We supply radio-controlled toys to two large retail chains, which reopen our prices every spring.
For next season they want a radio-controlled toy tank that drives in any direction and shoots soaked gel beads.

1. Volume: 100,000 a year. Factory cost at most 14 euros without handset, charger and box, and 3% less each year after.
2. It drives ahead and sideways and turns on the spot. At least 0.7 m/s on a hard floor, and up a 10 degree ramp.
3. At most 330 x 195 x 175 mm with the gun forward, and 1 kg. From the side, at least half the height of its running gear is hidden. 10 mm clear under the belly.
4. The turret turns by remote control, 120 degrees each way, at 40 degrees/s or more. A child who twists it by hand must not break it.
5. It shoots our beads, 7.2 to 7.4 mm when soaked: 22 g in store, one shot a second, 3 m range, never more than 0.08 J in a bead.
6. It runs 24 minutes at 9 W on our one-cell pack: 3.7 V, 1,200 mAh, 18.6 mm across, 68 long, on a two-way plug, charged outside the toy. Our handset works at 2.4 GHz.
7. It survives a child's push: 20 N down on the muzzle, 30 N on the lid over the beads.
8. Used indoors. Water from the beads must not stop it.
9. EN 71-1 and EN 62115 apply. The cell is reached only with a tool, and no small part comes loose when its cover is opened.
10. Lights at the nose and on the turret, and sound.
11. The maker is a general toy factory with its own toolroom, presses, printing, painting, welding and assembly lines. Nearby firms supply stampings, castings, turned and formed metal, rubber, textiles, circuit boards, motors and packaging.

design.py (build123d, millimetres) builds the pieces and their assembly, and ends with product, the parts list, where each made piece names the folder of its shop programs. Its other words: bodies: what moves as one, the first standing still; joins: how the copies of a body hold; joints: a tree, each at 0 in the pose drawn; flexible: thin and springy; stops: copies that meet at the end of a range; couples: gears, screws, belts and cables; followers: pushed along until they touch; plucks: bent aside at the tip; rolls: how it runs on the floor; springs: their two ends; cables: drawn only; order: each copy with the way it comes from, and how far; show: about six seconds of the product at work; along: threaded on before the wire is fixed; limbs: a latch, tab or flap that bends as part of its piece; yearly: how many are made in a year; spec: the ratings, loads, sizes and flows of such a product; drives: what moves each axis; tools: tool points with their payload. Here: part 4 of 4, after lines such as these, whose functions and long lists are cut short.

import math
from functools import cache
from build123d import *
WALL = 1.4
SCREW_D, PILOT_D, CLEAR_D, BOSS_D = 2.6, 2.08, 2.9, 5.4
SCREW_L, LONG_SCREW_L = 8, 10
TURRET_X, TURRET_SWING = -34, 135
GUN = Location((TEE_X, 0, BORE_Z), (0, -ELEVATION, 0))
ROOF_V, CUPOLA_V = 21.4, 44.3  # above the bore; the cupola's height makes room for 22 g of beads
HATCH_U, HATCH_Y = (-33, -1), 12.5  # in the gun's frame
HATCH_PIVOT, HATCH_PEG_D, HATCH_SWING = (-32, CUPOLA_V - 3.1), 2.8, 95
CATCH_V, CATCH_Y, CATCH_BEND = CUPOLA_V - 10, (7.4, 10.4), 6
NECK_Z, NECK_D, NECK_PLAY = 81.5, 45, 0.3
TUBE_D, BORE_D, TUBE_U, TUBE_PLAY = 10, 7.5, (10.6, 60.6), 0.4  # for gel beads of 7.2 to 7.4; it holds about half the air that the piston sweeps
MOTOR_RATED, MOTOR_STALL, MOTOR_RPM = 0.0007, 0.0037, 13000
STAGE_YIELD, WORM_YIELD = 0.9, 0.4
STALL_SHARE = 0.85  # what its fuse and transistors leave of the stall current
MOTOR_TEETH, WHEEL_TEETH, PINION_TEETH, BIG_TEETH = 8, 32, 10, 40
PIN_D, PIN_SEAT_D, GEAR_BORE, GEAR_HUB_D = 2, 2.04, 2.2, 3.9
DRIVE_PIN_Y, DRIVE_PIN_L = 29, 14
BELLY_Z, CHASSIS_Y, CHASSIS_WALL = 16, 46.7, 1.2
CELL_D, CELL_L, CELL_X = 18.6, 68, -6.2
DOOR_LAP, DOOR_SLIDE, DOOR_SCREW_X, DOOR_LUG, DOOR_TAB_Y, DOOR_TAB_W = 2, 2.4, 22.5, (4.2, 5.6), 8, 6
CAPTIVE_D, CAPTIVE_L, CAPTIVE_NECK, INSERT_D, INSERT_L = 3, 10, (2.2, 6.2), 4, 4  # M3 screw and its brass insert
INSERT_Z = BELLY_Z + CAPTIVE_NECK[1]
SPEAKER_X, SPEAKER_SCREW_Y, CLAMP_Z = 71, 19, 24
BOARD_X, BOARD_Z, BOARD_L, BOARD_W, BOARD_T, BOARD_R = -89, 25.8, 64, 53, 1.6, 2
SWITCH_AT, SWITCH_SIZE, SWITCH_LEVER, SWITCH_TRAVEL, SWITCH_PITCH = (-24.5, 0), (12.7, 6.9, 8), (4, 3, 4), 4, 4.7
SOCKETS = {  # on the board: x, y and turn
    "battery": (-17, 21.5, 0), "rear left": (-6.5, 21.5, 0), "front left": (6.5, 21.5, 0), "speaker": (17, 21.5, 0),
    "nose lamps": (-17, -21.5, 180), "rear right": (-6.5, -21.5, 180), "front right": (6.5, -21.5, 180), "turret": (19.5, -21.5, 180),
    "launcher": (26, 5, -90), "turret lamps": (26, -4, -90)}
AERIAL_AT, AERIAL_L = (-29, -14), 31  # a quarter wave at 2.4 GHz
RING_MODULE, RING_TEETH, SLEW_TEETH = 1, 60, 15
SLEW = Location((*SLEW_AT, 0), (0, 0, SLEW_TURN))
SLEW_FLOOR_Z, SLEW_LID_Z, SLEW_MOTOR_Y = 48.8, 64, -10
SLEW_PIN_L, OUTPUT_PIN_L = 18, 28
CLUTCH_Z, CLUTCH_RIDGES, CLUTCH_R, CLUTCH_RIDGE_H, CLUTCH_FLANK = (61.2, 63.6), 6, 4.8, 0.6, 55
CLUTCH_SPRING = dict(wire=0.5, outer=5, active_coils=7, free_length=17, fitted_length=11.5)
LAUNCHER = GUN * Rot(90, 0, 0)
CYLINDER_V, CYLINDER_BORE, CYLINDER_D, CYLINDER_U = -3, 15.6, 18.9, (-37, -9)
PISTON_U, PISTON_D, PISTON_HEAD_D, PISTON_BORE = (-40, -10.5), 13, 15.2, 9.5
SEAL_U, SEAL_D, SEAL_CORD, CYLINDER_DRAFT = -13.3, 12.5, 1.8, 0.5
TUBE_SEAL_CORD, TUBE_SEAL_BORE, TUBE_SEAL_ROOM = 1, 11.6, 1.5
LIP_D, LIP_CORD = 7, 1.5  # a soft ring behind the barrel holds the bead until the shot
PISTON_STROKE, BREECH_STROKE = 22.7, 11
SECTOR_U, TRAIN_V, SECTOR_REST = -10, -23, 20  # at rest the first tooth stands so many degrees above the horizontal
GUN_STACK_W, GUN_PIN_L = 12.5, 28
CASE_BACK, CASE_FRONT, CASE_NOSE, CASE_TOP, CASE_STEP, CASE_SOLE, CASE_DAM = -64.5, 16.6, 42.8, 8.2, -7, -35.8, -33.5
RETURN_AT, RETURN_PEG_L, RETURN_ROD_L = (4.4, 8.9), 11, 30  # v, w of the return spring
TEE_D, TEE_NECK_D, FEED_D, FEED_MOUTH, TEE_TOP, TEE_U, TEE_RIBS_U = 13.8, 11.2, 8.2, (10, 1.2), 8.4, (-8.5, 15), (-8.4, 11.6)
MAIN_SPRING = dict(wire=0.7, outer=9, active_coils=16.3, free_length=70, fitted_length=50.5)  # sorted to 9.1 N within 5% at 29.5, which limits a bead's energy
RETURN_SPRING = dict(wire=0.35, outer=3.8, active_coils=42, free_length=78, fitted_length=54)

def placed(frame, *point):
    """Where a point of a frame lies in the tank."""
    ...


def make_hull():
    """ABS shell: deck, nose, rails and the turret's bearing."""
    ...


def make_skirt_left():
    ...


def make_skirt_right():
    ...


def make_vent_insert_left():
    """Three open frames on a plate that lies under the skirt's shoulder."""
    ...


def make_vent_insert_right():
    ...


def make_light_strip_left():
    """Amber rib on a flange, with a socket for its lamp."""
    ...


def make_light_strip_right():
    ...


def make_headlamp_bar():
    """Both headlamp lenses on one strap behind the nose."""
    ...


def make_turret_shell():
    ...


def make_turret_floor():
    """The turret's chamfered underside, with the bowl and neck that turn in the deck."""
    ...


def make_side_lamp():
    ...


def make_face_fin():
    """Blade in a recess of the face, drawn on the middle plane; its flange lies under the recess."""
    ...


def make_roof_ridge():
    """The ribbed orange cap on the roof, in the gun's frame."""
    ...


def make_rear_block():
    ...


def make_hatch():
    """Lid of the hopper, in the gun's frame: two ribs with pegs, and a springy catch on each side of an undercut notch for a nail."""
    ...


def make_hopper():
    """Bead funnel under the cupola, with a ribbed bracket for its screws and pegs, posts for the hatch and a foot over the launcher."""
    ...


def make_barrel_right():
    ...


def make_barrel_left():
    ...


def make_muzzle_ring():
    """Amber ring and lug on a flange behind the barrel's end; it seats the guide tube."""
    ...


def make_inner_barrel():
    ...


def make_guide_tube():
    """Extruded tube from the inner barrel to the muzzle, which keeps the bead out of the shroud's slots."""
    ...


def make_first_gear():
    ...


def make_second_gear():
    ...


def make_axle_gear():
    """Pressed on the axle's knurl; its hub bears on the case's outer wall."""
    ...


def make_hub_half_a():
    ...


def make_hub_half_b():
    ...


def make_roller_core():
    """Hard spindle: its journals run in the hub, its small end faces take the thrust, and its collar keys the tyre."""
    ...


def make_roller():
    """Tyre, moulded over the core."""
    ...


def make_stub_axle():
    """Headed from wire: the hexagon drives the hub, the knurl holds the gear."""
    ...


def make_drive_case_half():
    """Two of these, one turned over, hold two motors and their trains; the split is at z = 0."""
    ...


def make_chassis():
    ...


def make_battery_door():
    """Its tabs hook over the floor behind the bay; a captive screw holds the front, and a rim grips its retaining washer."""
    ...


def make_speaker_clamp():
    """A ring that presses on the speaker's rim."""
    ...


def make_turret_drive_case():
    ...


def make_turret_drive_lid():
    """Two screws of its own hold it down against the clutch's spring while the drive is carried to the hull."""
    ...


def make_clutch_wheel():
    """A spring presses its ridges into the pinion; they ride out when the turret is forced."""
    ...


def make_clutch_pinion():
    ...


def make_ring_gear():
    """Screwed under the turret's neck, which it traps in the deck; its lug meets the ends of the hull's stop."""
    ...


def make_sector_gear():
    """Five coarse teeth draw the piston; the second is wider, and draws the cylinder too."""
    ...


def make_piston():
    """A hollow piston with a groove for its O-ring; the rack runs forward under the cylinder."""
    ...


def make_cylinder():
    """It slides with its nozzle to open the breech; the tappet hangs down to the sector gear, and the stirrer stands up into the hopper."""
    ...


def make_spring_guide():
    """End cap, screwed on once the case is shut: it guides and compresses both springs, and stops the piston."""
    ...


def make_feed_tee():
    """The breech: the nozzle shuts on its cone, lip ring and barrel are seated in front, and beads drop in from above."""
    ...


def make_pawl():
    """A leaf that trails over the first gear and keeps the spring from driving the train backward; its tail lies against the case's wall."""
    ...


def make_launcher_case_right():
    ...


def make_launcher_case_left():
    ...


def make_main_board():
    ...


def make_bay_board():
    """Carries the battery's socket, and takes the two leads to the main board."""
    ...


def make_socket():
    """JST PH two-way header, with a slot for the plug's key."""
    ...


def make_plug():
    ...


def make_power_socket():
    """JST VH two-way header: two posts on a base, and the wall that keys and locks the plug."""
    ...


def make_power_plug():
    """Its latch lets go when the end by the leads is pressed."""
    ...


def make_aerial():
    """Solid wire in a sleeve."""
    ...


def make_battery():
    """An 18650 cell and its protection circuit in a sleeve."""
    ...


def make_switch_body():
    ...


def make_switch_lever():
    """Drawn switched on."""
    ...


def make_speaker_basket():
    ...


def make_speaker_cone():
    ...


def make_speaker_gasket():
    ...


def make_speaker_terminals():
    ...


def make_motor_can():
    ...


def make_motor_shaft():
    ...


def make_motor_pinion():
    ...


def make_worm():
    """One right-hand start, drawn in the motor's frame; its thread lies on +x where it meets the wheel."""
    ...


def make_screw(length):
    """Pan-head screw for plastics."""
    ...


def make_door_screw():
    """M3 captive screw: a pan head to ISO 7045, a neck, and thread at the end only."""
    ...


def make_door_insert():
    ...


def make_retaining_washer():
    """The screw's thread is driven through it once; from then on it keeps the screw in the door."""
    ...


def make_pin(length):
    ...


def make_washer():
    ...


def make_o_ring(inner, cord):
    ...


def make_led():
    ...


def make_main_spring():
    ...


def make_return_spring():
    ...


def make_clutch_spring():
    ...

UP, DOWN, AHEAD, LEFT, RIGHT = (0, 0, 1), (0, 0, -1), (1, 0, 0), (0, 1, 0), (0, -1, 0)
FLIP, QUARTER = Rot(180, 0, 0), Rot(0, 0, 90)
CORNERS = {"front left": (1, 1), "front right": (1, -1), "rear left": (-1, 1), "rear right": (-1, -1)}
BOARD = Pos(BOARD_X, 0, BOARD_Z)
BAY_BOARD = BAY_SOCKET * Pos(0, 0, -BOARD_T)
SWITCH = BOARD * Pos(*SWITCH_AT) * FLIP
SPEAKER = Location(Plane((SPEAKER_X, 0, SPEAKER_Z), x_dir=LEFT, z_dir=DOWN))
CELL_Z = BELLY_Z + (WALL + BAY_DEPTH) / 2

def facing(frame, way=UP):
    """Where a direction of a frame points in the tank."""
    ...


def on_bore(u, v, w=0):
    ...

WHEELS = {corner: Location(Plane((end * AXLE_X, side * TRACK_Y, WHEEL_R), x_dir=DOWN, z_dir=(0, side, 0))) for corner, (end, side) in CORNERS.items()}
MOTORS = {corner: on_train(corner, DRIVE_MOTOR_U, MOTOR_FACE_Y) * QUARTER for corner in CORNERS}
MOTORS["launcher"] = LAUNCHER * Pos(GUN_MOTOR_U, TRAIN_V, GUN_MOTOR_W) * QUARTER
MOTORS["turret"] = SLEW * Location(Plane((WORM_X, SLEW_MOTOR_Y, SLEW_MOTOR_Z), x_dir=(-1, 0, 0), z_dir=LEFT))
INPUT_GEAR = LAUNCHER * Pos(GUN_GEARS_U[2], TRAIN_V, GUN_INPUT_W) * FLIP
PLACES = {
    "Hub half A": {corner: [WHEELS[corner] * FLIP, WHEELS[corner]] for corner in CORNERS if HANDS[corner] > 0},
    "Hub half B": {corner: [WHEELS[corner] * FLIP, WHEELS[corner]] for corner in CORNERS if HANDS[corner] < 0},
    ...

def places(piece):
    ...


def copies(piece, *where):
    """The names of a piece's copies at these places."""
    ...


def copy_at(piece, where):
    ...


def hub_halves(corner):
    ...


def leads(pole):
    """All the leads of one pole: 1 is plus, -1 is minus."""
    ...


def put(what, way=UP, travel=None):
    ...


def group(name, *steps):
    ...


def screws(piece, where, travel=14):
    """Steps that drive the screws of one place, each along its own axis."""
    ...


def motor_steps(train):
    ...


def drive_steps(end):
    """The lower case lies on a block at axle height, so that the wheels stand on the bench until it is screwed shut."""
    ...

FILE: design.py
def launcher_steps():
    """The springs go in slack, from behind, when the case is shut; the spring guide then compresses them."""
    ahead, behind = facing(GUN, AHEAD), facing(GUN, (-1, 0, 0))
    return [motor_steps("launcher"),
            group("pump", put("Piston-1"), put("Piston ring-1", ahead, 25), put("Cylinder-1", ahead, 50),
                  put("Feed tee-1", ahead, 20), put("Lip ring-1", ahead, 10), put("Barrel seal-1", ahead, 5)),
            group("launcher cover", put("Launcher case right-1"), put("Pawl-1", LEFT, 20), *screws("Long screw", "pawl", 24)),
            group("launcher", put("Launcher case left-1"), put("@launcher motor", RIGHT, 35),
                  put(copies("Launcher gear pin", "launcher"), RIGHT, 30), put("@pump", RIGHT, 30),
                  put("Sector gear-1", RIGHT, 26), put(copy_at("Second gear", "launcher"), RIGHT, 18), put(copy_at("First gear", "launcher"), RIGHT, 18),
                  put(copy_at("First gear", "input"), RIGHT, 16), put("@launcher cover", RIGHT, 22), *screws("Screw", "launcher", 24),
                  put(["Main spring-1", "Return spring-1"], behind, 80), put("Spring guide-1", behind, 55), *screws("Screw", "guide")),
            group("muzzle", put("Guide tube-1"), put("Muzzle ring-1", ahead, 10)),
            group("barrel", put("Barrel half left-1"), put("Inner barrel-1", RIGHT, 20), put("@muzzle", RIGHT, 20),
                  put("Barrel half right-1", RIGHT, 20), *screws("Screw", "barrel", 22))]


def turret_steps():
    above, below = facing(GUN), facing(GUN, DOWN)
    return [*launcher_steps(),
            group("hopper", put("Hopper-1"), put("Hatch-1", above, 16)),
            group("shell", put("Turret shell-1"), put(copies("Face fin", "shell"), DOWN, 35), put("Rear block-1", (-1, 0, 0), 30),
                  put(copies("Side lamp", "shell"), UP, 25),
                  *screws("Screw", "lamps", 35), put(copies("LED", "shell"), DOWN, 35), put("Roof ridge-1", above, 25),
                  put("@hopper", below, 75), *screws("Long screw", "hopper", 50)),
            group("turret", put("Turret floor-1"), put("@launcher", UP, 45), *screws("Screw", "launcher feet", 45),
                  put("@barrel", facing(GUN, AHEAD), 100), *screws("Long screw", "barrel feet", 30),
                  put("@shell", UP, 50), *screws("Screw", "shell", 40))]


def hull_steps():
    return [*turret_steps(), motor_steps("turret"),
            group("worm and gear", put("@turret motor"), put(copy_at("First gear", "turret"), facing(SLEW, (-1, 0, 0)), 8)),
            group("turret drive", put("Turret drive case-1"), put([*copies("Turret gear pin", "turret"), "Output pin-1"], UP, 30),
                  put("@worm and gear", UP, 22),
                  put(copy_at("Second gear", "turret"), UP, 16), put("Clutch spring-1", UP, 32), put("Clutch washer-1", UP, 20), put("Clutch wheel-1", UP, 20),
                  put("Turret drive lid-1", UP, 16), *screws("Screw", "lid", 16), put("Clutch pinion-1", UP, 16)),
            *(group(f"{side} skirt", put(f"Skirt {side}-1"), put(f"Vent insert {side}-1", DOWN, 60)) for side in ("left", "right")),
            group("hull", put("Hull-1"), put(["Light strip left-1", "Light strip right-1"], DOWN, 45),
                  put("Headlamp bar-1", (-1, 0, 0), 8) | {"path": [[-8, 0, 0], [0, 0, -25]]},
                  put(copies("LED", "strips"), DOWN, 35), put(copies("LED", "headlamps")) | {"path": [[-6, 0, 0], [0, 0, -25]]},
                  put(["@left skirt", "@right skirt"], UP, 65), *screws("Screw", "skirts", 60), put("@turret", UP, 25),
                  put("Ring gear-1", DOWN, 65), *screws("Screw", "ring", 65),
                  put("@turret drive", DOWN, 60), *screws("Long screw", "turret drive", 55))]


def assembly_order():
    speaker = ["Speaker basket-1", "Speaker cone-1", "Speaker gasket-1", "Speaker terminals-1"]
    return [*drive_steps("front"), *drive_steps("rear"), *hull_steps(),
            group("board", put("Main board-1"), put(["Switch body-1", "Switch lever-1"], DOWN, 8),
                  put([*copies("Socket", *SOCKETS), copy_at("Power socket", "battery"), "Aerial-1"], UP, 8)),
            group("bay board", put("Bay board-1"), put(copy_at("Power socket", "bay"), DOWN, 8)),
            group("door", put("Battery door-1"), put("Retaining washer-1", UP, 5)),
            put("Chassis-1"), put("Door insert-1", DOWN, 14), put("@bay board", UP, 40), *screws("Screw", "bay", 40),
            put(speaker, UP, 55), put("Speaker clamp-1", UP, 55), *screws("Screw", "speaker", 55),
            put("@board", UP, 60), *screws("Screw", "board", 55), put("@front drive", UP, 75), put("@rear drive", UP, 75), *screws("Long screw", "drives", 55),
            put([*copies("Plug", *SOCKETS), copy_at("Power plug", "battery")], UP, 45), put("@hull", UP, 60), *screws("Screw", "hull", 60),
            put(copy_at("Power plug", "bay"), DOWN, 30), put("Battery-1", DOWN, 26),
            put("@door") | {"path": [[DOOR_SLIDE, 0, 0], [0, 0, -8]]}, put("Door screw-1", DOWN, 14)]


if __name__ == "__main__":
    screw, long_screw = make_screw(SCREW_L), make_screw(LONG_SCREW_L)
    drive_pin, turret_pin, launcher_pin = (make_pin(length) for length in (DRIVE_PIN_L, SLEW_PIN_L, GUN_PIN_L))
    motor, shaft, pinion, led = make_motor_can(), make_motor_shaft(), make_motor_pinion(), make_led()
    socket, plug, power_socket, power_plug = make_socket(), make_plug(), make_power_socket(), make_power_plug()
    spring_seat, washer_z = PISTON_U[0] - PISTON_STROKE, SLEW_FLOOR_Z + CLUTCH_SPRING["fitted_length"]
    assembly = Compound(children=[
        Location() * make_chassis(),  # Chassis-1
        Location() * make_battery_door(),  # Battery door-1
        Pos(DOOR_SCREW_X, 0, BELLY_Z) * FLIP * make_door_screw(),  # Door screw-1
        Pos(DOOR_SCREW_X, 0, BELLY_Z + WALL) * make_retaining_washer(),  # Retaining washer-1
        Pos(DOOR_SCREW_X, 0, INSERT_Z) * FLIP * make_door_insert(),  # Door insert-1
        Pos(SPEAKER_X, 0, 0) * make_speaker_clamp(),  # Speaker clamp-1
        Location() * make_hull(),  # Hull-1
        Location() * make_skirt_left(),  # Skirt left-1
        Location() * make_skirt_right(),  # Skirt right-1
        Location() * make_vent_insert_left(),  # Vent insert left-1
        Location() * make_vent_insert_right(),  # Vent insert right-1
        Location() * make_light_strip_left(),  # Light strip left-1
        Location() * make_light_strip_right(),  # Light strip right-1
        Location() * make_headlamp_bar(),  # Headlamp bar-1
        *[place * make_hub_half_a() for place in places("Hub half A")],  # Hub half A
        *[place * make_hub_half_b() for place in places("Hub half B")],  # Hub half B
        *[place * make_roller() for place in places("Roller")],  # Roller
        *[place * make_roller_core() for place in places("Roller core")],  # Roller core
        *[place * make_stub_axle() for place in places("Stub axle")],  # Stub axle
        *[place * make_drive_case_half() for place in places("Drive case half")],  # Drive case half
        *[place * make_axle_gear() for place in places("Axle gear")],  # Axle gear
        *[place * make_second_gear() for place in places("Second gear")],  # Second gear
        *[place * make_first_gear() for place in places("First gear")],  # First gear
        *[place * drive_pin for place in places("Drive gear pin")],  # Drive gear pin
        *[place * motor for place in places("Motor")],  # Motor
        *[place * shaft for place in places("Motor shaft")],  # Motor shaft
        *[place * pinion for place in places("Motor pinion")],  # Motor pinion
        SLEW * make_turret_drive_case(),  # Turret drive case-1
        SLEW * make_turret_drive_lid(),  # Turret drive lid-1
        MOTORS["turret"] * make_worm(),  # Worm-1
        *[place * turret_pin for place in places("Turret gear pin")],  # Turret gear pin
        SLEW * Pos(0, 0, SLEW_FLOOR_Z) * make_pin(OUTPUT_PIN_L),  # Output pin-1
        SLEW * Pos(0, 0, SLEW_FLOOR_Z) * make_clutch_spring(),  # Clutch spring-1
        SLEW * Pos(0, 0, washer_z) * make_washer(),  # Clutch washer-1
        SLEW * make_clutch_wheel(),  # Clutch wheel-1
        SLEW * make_clutch_pinion(),  # Clutch pinion-1
        Pos(TURRET_X, 0, 0) * make_ring_gear(),  # Ring gear-1
        Location() * make_turret_floor(),  # Turret floor-1
        Location() * make_turret_shell(),  # Turret shell-1
        *[place * make_side_lamp() for place in places("Side lamp")],  # Side lamp
        *[place * make_face_fin() for place in places("Face fin")],  # Face fin
        Location() * make_rear_block(),  # Rear block-1
        GUN * make_roof_ridge(),  # Roof ridge-1
        GUN * make_hopper(),  # Hopper-1
        GUN * make_hatch(),  # Hatch-1
        GUN * make_barrel_left(),  # Barrel half left-1
        GUN * make_barrel_right(),  # Barrel half right-1
        GUN * make_muzzle_ring(),  # Muzzle ring-1
        GUN * make_inner_barrel(),  # Inner barrel-1
        GUN * make_guide_tube(),  # Guide tube-1
        LAUNCHER * make_launcher_case_left(),  # Launcher case left-1
        LAUNCHER * make_launcher_case_right(),  # Launcher case right-1
        LAUNCHER * Pos(SECTOR_U, TRAIN_V, 0) * make_sector_gear(),  # Sector gear-1
        *[place * launcher_pin for place in places("Launcher gear pin")],  # Launcher gear pin
        LAUNCHER * make_pawl(),  # Pawl-1
        LAUNCHER * make_piston(),  # Piston-1
        on_bore(SEAL_U, CYLINDER_V) * make_o_ring(SEAL_D, SEAL_CORD),  # Piston ring-1
        LAUNCHER * make_cylinder(),  # Cylinder-1
        LAUNCHER * make_feed_tee(),  # Feed tee-1
        on_bore(TEE_U[1] - TUBE_SEAL_ROOM / 2, 0) * make_o_ring(TUBE_D, TUBE_SEAL_CORD),  # Barrel seal-1
        on_bore(TUBE_U[0] - LIP_CORD / 2, 0) * make_o_ring(LIP_D, LIP_CORD),  # Lip ring-1
        LAUNCHER * make_spring_guide(),  # Spring guide-1
        on_bore(spring_seat, CYLINDER_V) * make_main_spring(),  # Main spring-1
        on_bore(CASE_BACK, *RETURN_AT) * make_return_spring(),  # Return spring-1
        BOARD * make_main_board(),  # Main board-1
        BAY_BOARD * make_bay_board(),  # Bay board-1
        BOARD * Pos(*AERIAL_AT, BOARD_T) * make_aerial(),  # Aerial-1
        SWITCH * make_switch_body(),  # Switch body-1
        SWITCH * make_switch_lever(),  # Switch lever-1
        *[place * socket for place in places("Socket")],  # Socket
        *[place * plug for place in places("Plug")],  # Plug
        *[place * power_socket for place in places("Power socket")],  # Power socket
        *[place * power_plug for place in places("Power plug")],  # Power plug
        Location((CELL_X, 0, CELL_Z), (90, 0, 0)) * make_battery(),  # Battery-1
        SPEAKER * make_speaker_basket(),  # Speaker basket-1
        SPEAKER * make_speaker_cone(),  # Speaker cone-1
        SPEAKER * make_speaker_gasket(),  # Speaker gasket-1
        SPEAKER * make_speaker_terminals(),  # Speaker terminals-1
        *[place * led for place in places("LED")],  # LED
        *[place * screw for place in places("Screw")],  # Screw
        *[place * long_screw for place in places("Long screw")],  # Long screw
    ])

GREY, ORANGE, AMBER, BLACK, NATURAL = "#565b66 plastic", "#d9772b plastic", "#f0a820 plastic", "#1c1c1e plastic", "#ece8dc plastic"
MOULDED = [("ABS", GREY, ["Chassis", "Battery door", "Hull", "Skirt left", "Skirt right", "Turret floor", "Turret shell",
                          "Hatch", "Barrel half left", "Barrel half right"]),
           ("ABS", ORANGE, ["Hub half A", "Hub half B", "Vent insert left", "Vent insert right", "Face fin", "Roof ridge", "Rear block"]),
           ("ABS", BLACK, ["Speaker clamp", "Drive case half", "Turret drive case", "Turret drive lid", "Launcher case left", "Launcher case right", "Hopper"]),
           ("PC", AMBER, ["Light strip left", "Light strip right", "Headlamp bar", "Side lamp", "Muzzle ring"]),
           ("acetal (POM)", NATURAL, ["First gear", "Axle gear", "Clutch wheel", "Clutch pinion", "Sector gear", "Cylinder", "Spring guide", "Roller core"]),
           ("PA6", NATURAL, ["Second gear", "Ring gear", "Piston", "Pawl"]), ("PP", NATURAL, ["Feed tee"]), ("TPE", "black rubber", ["Roller"])]
MOTOR_NAME, SWITCH_NAME = "small brushed DC motor 130, 3.7 V, 13000 rpm", "slide switch SPDT, 3 A, 12.7 x 6.9, 4 mm travel, lever 4"
SPEAKER_NAME = "small loudspeaker 28 x 5, 8 ohm, 0.5 W"
SPUR_RATIO = WHEEL_TEETH / MOTOR_TEETH * WHEEL_TEETH / PINION_TEETH
WHEEL_RATIO, LAUNCHER_RATIO = SPUR_RATIO * WHEEL_TEETH / PINION_TEETH, SPUR_RATIO * WHEEL_TEETH / PINION_TEETH * BIG_TEETH / PINION_TEETH
TURRET_RATIO, CLUTCH_TORQUE = WHEEL_TEETH * WHEEL_TEETH / PINION_TEETH * BIG_TEETH / PINION_TEETH * RING_TEETH / SLEW_TEETH, 0.15
# Each train: its output joint, the wheel there and its teeth, and the body that carries the train
TRAINS = {**{corner: (f"{corner} wheel", copy_at("Axle gear", corner), WHEEL_TEETH, "frame") for corner in CORNERS},
          "launcher": ("sector gear", "Sector gear-1", BIG_TEETH, "turret"), "turret": ("clutch", "Clutch wheel-1", BIG_TEETH, "frame")}
TRAIN_AXES = {**{corner: LEFT for corner in CORNERS}, "launcher": RIGHT, "turret": UP}
# The compound gears of each train, from the output toward the motor: body, copy and place
STAGES = {train: [(f"{train} {gear.lower()}", copy_at(gear, train), PLACES[gear][train][0]) for gear in ("Second gear", "First gear")] for train in TRAINS}
STAGES["launcher"].append(("launcher input gear", copy_at("First gear", "input"), INPUT_GEAR))
ON_SHAFT = {train: "Worm-1" if train == "turret" else copy_at("Motor pinion", train) for train in TRAINS}


def made(name, material, finish):
    return {"folder": name.lower().replace(" ", "_"), "material": material, "finish": finish}


def bought(name, material, finish, grams):
    return {"bought": name, "material": material, "finish": finish, "grams": grams}


def joint(name, on, place, axis=None, kind="hinge", **more):
    return {"name": name, "type": kind, "on": on, "moves": name, "at": list(place.position), "axis": list(axis or facing(place)), **more}


def drive(name, train, ratio, yields, limit=math.inf):
    rated, peak = (round(min(torque * ratio * yields, limit), 3) for torque in (MOTOR_RATED, MOTOR_STALL * STALL_SHARE))
    return {"joint": name, "by": [copy_at("Motor", train), copy_at("Motor shaft", train)], "rated": rated, "peak": peak, "speed": round(6 * MOTOR_RPM / ratio)}


def train_couples(train):
    output, wheel, teeth, _ = TRAINS[train]
    chain = [(output, wheel), *(stage[:2] for stage in STAGES[train]), (f"{train} rotor", ON_SHAFT[train])]
    ratios = [teeth / PINION_TEETH, *[WHEEL_TEETH / PINION_TEETH] * (len(chain) - 3), WHEEL_TEETH / (1 if train == "turret" else MOTOR_TEETH)]
    return [{"follows": fast, "drive": slow, "ratio": -ratio, "between": [pinion, gear]} for (slow, gear), (fast, pinion), ratio in zip(chain, chain[1:], ratios)]


def spring(name, body, to, start, sizes):
    return {"copy": name, "from": [body, list(start.position)], "to": [to, list(placed(start, 0, 0, sizes["fitted_length"]))]}


product = {
    "name": "Radio-controlled gel-bead tank on mecanum wheels",
    "yearly": 100000,
    "pieces": {
        **{name: made(name, material, finish) for material, finish, names in MOULDED for name in names},
        "Pawl": made("Pawl", "PA6", NATURAL) | {"flexible": True},
        "Stub axle": made("Stub axle", "cold-heading steel C10C", "zinc steel"),
        "Inner barrel": made("Inner barrel", "aluminium 6063-T6", "black anodised aluminium"),
        "Guide tube": made("Guide tube", "ABS", BLACK),
        **{name: made(name, "stainless steel 304", "stainless steel") for name in ("Main spring", "Return spring")},
        "Clutch spring": made("Clutch spring", "spring steel", "steel"),
        **{name: made(name, "FR4", "green") for name in ("Main board", "Bay board")},
        "Motor": bought(MOTOR_NAME, "steel", "zinc steel", 16.6),
        "Motor shaft": bought(MOTOR_NAME, "steel", "steel", 0.27),
        "Motor pinion": bought("motor pinion, module 0.5, 8 teeth, 5 long, bore 2", "PA6", NATURAL, 0.06),
        "Worm": bought("worm, module 0.5, one start, 6 x 12, bore 2", "PA6", NATURAL, 0.16),
        "Switch body": bought(SWITCH_NAME, "zinc steel", "zinc steel", 1.54),
        "Switch lever": bought(SWITCH_NAME, "pom", "black plastic", 0.3),
        "Speaker basket": bought(SPEAKER_NAME, "zinc steel", "zinc steel", 5.2),
        "Speaker cone": bought(SPEAKER_NAME, "paper or polyester film", "black", 0.16) | {"flexible": True},
        "Speaker gasket": bought(SPEAKER_NAME, "grey board", "grey", 0.08),
        "Speaker terminals": bought(SPEAKER_NAME, "epoxy board with solder pads", "green", 0.03),
        "Battery": bought("Li-ion battery pack 18650, 3.7 V 1200 mAh, 12 A, with protection circuit and thermistor", "steel", "#2a62b8 plastic", 38),
        "Aerial": bought(f"2.4 GHz wire aerial, solid tinned copper 0.6 x {AERIAL_L}, sleeved", "copper", "white plastic", 0.1),
        "Socket": bought("JST PH socket B2B-PH-K, 2 ways, 2 A", "PA6", "white plastic", 0.1),
        "Plug": bought("JST PH plug PHR-2 with crimp contacts, 2 ways, 2 A", "PA6", "white plastic", 0.1),
        "Power socket": bought("JST VH socket B2P-VH, 2 ways, 10 A", "PA6", "white plastic", 0.6),
        "Power plug": bought("JST VH plug VHR-2N with crimp contacts, 2 ways, 10 A", "PA6", "white plastic", 0.8),
        "LED": {"bought": "LED 3", "finish": AMBER},
        "Piston ring": {"bought": f"ORING {SEAL_D}x{SEAL_CORD}", "material": "rubber NBR"},  # 70 Shore A, with silicone grease
        "Lip ring": {"bought": f"ORING {LIP_D}x{LIP_CORD}", "material": "silicone"},
        "Barrel seal": {"bought": f"ORING {TUBE_D}x{TUBE_SEAL_CORD}", "material": "silicone"},
        "Clutch washer": {"bought": "ISO7089 M2"},
        **{name: {"bought": f"ISO2338 {PIN_D}x{length}"} for name, length in
           (("Drive gear pin", DRIVE_PIN_L), ("Turret gear pin", SLEW_PIN_L), ("Output pin", OUTPUT_PIN_L))},
        "Launcher gear pin": {"bought": f"ISO2338 {PIN_D}x{GUN_PIN_L}", "material": "stainless steel 304"},
        "Door screw": bought(f"captive pan-head screw M{CAPTIVE_D} x {CAPTIVE_L}, necked", "steel", "zinc steel", 0.7)
        | {"threads": [{"male": True, "d": CAPTIVE_D, "pitch": 0.5, "from": [0, 0, -CAPTIVE_NECK[1]], "to": [0, 0, -CAPTIVE_L]}]},
        "Retaining washer": bought(f"retaining washer for M{CAPTIVE_D} captive screws", "PA6", NATURAL, 0.02) | {"flexible": True},
        "Door insert": {"bought": f"INSERT M{CAPTIVE_D}x{INSERT_L}"},
        **{name: {"bought": f"TAPPING {SCREW_D}x{length}"} for name, length in (("Screw", SCREW_L), ("Long screw", LONG_SCREW_L))},
    },
    "bodies": {
        "frame": ["Chassis-1"],
        **{f"{corner} wheel": [*hub_halves(corner), *(name for piece in ("Stub axle", "Axle gear", "Screw") for name in copies(piece, corner))]
           for corner in CORNERS},
        **{f"{corner} roller {k + 1}": list(pair) for corner in CORNERS for k, pair in enumerate(zip(copies("Roller core", corner), copies("Roller", corner)))},
        **{body: [gear] for stages in STAGES.values() for body, gear, _ in stages},
        **{f"{train} rotor": [copy_at("Motor shaft", train), ON_SHAFT[train]] for train in TRAINS},
        "clutch": ["Clutch wheel-1", "Clutch pinion-1", "Clutch washer-1"],
        "turret": ["Turret floor-1", "Turret shell-1", "Ring gear-1", "Rear block-1", "Roof ridge-1", "Hopper-1",
                   "Barrel half left-1", "Barrel half right-1", "Muzzle ring-1",
                   "Inner barrel-1", "Guide tube-1", "Launcher case left-1", "Launcher case right-1", "Pawl-1", "Feed tee-1", "Barrel seal-1", "Lip ring-1",
                   "Spring guide-1", "Main spring-1", "Return spring-1",
                   *(name for piece in ("Side lamp", "Face fin", "LED", "Motor", "Launcher gear pin") for name in copies(piece, "shell", "launcher")),
                   *copies("Screw", "ring", "shell", "lamps", "barrel", "launcher", "guide", "launcher feet"), *copies("Long screw", "pawl", "barrel feet", "hopper")],
        "sector gear": ["Sector gear-1"],
        "piston": ["Piston-1", "Piston ring-1"],
        "cylinder": ["Cylinder-1"],
        "hatch": ["Hatch-1"],
        "switch": ["Switch lever-1"],
    },
    "joins": [
        *([f"Vent insert {side}-1", f"Skirt {side}-1", "glue"] for side in ("left", "right")),
        *([lens, "Hull-1", "glue"] for lens in ("Light strip left-1", "Light strip right-1", "Headlamp bar-1")),
        *([trim, "Turret shell-1", "glue"] for trim in (*copies("Face fin", "shell"), "Rear block-1")),
        *([lamp, seat, "glue"] for lamp, seat in zip(copies("LED", "strips", "headlamps", "shell"),
                                                     ["Light strip left-1", "Light strip right-1", *["Headlamp bar-1"] * 2, *["Turret shell-1"] * 2])),
        *([tyre, core, "overmould"] for tyre, core in zip(copies("Roller", *CORNERS), copies("Roller core", *CORNERS))),
        ["Door insert-1", "Chassis-1", "press"],  # set hot
        ["Retaining washer-1", "Battery door-1", "press"],
        [copy_at("Power socket", "bay"), "Bay board-1", "solder"],
        *([copy_at("Axle gear", corner), copy_at("Stub axle", corner), "press"] for corner in CORNERS),
        *([ON_SHAFT[train], copy_at("Motor shaft", train), "press"] for train in TRAINS),
        *([name, "Main board-1", "solder"] for name in (*copies("Socket", *SOCKETS), copy_at("Power socket", "battery"), "Switch body-1", "Aerial-1")),
        # The plugs are held by their contacts and locks, and come off by hand
        *([plug, socket, "press"] for kinds in (("Plug", "Socket"), ("Power plug", "Power socket"))
          for plug, socket in zip(*(copies(kind, *SOCKETS, "bay") for kind in kinds))),
    ],
    "joints": [
        *(joint(f"{corner} wheel", "frame", place, LEFT) for corner, place in WHEELS.items()),
        joint("turret", "frame", Pos(TURRET_X, 0, NECK_Z), range=[-TURRET_SWING, TURRET_SWING]),
        joint("clutch", "frame", SLEW * Pos(0, 0, CLUTCH_Z[1])),
        joint("sector gear", "turret", LAUNCHER * Pos(SECTOR_U, TRAIN_V)),
        joint("piston", "turret", on_bore(SEAL_U, CYLINDER_V), kind="slide", range=[-PISTON_STROKE, 0]),
        joint("cylinder", "turret", on_bore(CYLINDER_U[1], CYLINDER_V), kind="slide", range=[-BREECH_STROKE, 0], after={"piston": -PISTON_STROKE}),
        joint("hatch", "turret", LAUNCHER * Pos(*HATCH_PIVOT), range=[0, HATCH_SWING], after={"catch": CATCH_BEND}, holds_by=["Hatch-1", "Turret shell-1"]),
        joint("switch", "frame", SWITCH * Pos(0, 0, SWITCH_SIZE[2] / 2), AHEAD, "slide", range=[-SWITCH_TRAVEL, 0],
              holds_by=["Switch lever-1", "Switch body-1"]),
        *(joint(body, on, place, TRAIN_AXES[train]) for train, (*_, on) in TRAINS.items() for body, _, place in STAGES[train]),
        *(joint(f"{train} rotor", on, MOTORS[train], None if train == "turret" else TRAIN_AXES[train]) for train, (*_, on) in TRAINS.items()),
        *(joint(f"{corner} roller {k + 1}", f"{corner} wheel", place) for corner in CORNERS for k, place in enumerate(PLACES["Roller"][corner])),
    ],
    "stops": [
        *({"joint": "turret", "at": at, "between": ["Ring gear-1", "Hull-1"]} for at in (-TURRET_SWING, TURRET_SWING)),
        {"joint": "piston", "at": 0, "between": ["Piston-1", "Cylinder-1"]},
        {"joint": "piston", "at": -PISTON_STROKE, "between": ["Piston-1", "Spring guide-1"]},
        {"joint": "cylinder", "at": 0, "between": ["Cylinder-1", "Feed tee-1"]},
        {"joint": "cylinder", "at": -BREECH_STROKE, "between": ["Cylinder-1", "Launcher case left-1"]},
        {"joint": "hatch", "at": 0, "between": ["Hatch-1", "Hopper-1"]},
        {"joint": "hatch", "at": HATCH_SWING, "between": ["Hatch-1", "Turret shell-1"]},
        *({"joint": "switch", "at": at, "between": ["Switch lever-1", "Switch body-1"]} for at in (-SWITCH_TRAVEL, 0)),
    ],
    "couples": [{"follows": "clutch", "drive": "turret", "ratio": -RING_TEETH / SLEW_TEETH, "between": ["Clutch pinion-1", "Ring gear-1"]},
                *(couple for train in TRAINS for couple in train_couples(train))],
    "followers": [{"joint": "piston", "between": ["Piston-1", "Sector gear-1"], "toward": 1},
                  {"joint": "cylinder", "between": ["Cylinder-1", "Sector gear-1"], "toward": 1}],
    "plucks": [["Pawl-1", copy_at("First gear", "launcher")]],
    "limbs": [{"name": "catch", "of": "Hatch-1", "box": [[HATCH_U[1] - 1.5, -HATCH_Y, CATCH_V - 3], [HATCH_U[1] + 1.5, HATCH_Y, CUPOLA_V - WALL - 0.3]],
               "at": placed(GUN, HATCH_U[1] - 0.6, 0, CUPOLA_V - WALL - 0.3), "axis": LEFT, "range": [0, CATCH_BEND]}],
    "springs": [spring("Main spring-1", "turret", "piston", on_bore(PISTON_U[0] - PISTON_STROKE, CYLINDER_V), MAIN_SPRING),
                spring("Return spring-1", "turret", "cylinder", on_bore(CASE_BACK, *RETURN_AT), RETURN_SPRING),
                spring("Clutch spring-1", "frame", "clutch", SLEW * Pos(0, 0, SLEW_FLOOR_Z), CLUTCH_SPRING)],
    # On its slanted rollers it also runs sideways and turns on the spot
    "rolls": {"along": AHEAD, "wheels": [[f"{corner} wheel", *copies("Roller", corner)] for corner in CORNERS]},

    "drives": [*(drive(f"{corner} wheel", corner, WHEEL_RATIO, STAGE_YIELD ** 3) for corner in CORNERS),
               drive("turret", "turret", TURRET_RATIO, WORM_YIELD * STAGE_YIELD ** 3, CLUTCH_TORQUE),
               drive("sector gear", "launcher", LAUNCHER_RATIO, STAGE_YIELD ** 4)],
    "tools": [{"on": "Hopper-1", "at": placed(GUN, HATCH_PIVOT[0], 0, ROOF_V), "payload_kg": 0.022}],  # wet beads
    # Supply: one 3.7 V cell (12 A) -> 10 A plugs on the bay board and the main board, 18 AWG leads -> resettable fuse (holds 4 A) -> MOSFET switch.
    # About 2.5 A in play. Each motor draws 1.6 A at a standstill, so all six ask for 9.7 A at most; the controller brakes a motor before it reverses it.
    # The slide switch carries only the MOSFET's gate current. Controller and radio (2.5 V regulator) have a diode and a reservoir of their own.
    # Each motor has its own resettable fuse, which holds 0.75 A and trips within seconds when that motor is held.
    # Four wheel motors and the turret motor: an H-bridge of four 4 A MOSFETs and one plugged pair (2 A) each.
    # Launcher motor: a 4 A MOSFET with a flyback diode, and a plugged pair (2 A) through the turret's neck.
    # Each of the six motors has 100 nF across its socket, against brush noise.
    # Four nose lamps on one pair and two turret lamps on a pair through the neck: a resistor for each pair and one transistor for both.
    # Speaker: a transistor, a resistor and a plugged pair.
    "cables": [*leads(1), *leads(-1)],
    "order": assembly_order(),
    "show": [{"light": True, "seconds": 0.4}, {"move": {"catch": CATCH_BEND}, "seconds": 0.1}, {"move": {"hatch": HATCH_SWING}, "seconds": 0.6},
             {"move": {"hatch": 0}, "seconds": 0.5}, {"move": {"catch": 0}, "seconds": 0.1},
             {"move": {"roll": 190}, "seconds": 1}, {"move": {"turret": -75}, "seconds": 1.1}, {"move": {"sector gear": 360}, "seconds": 0.8, "steady": True},
             {"move": {"turret": 65}, "seconds": 1.5}, {"move": {"sector gear": 720}, "seconds": 0.8, "steady": True}],
    "spec": {"size": [298, 174, 166], "grams": 750, "volts": 3.7, "watts": 9, "run_hours": 0.4,
             "work": [{"drive": "sector gear", "by": "motor", "out": "piston", "travel": 21, "newtons": 9.1,
                       "rated": round(1000 * MOTOR_RATED * LAUNCHER_RATIO * STAGE_YIELD ** 4)}],
             "loads": [{"on": "Muzzle ring-1", "newtons": 20, "way": DOWN}, {"on": "Hatch-1", "newtons": 30, "way": DOWN}]},  # brief pushes of a child's hand
}
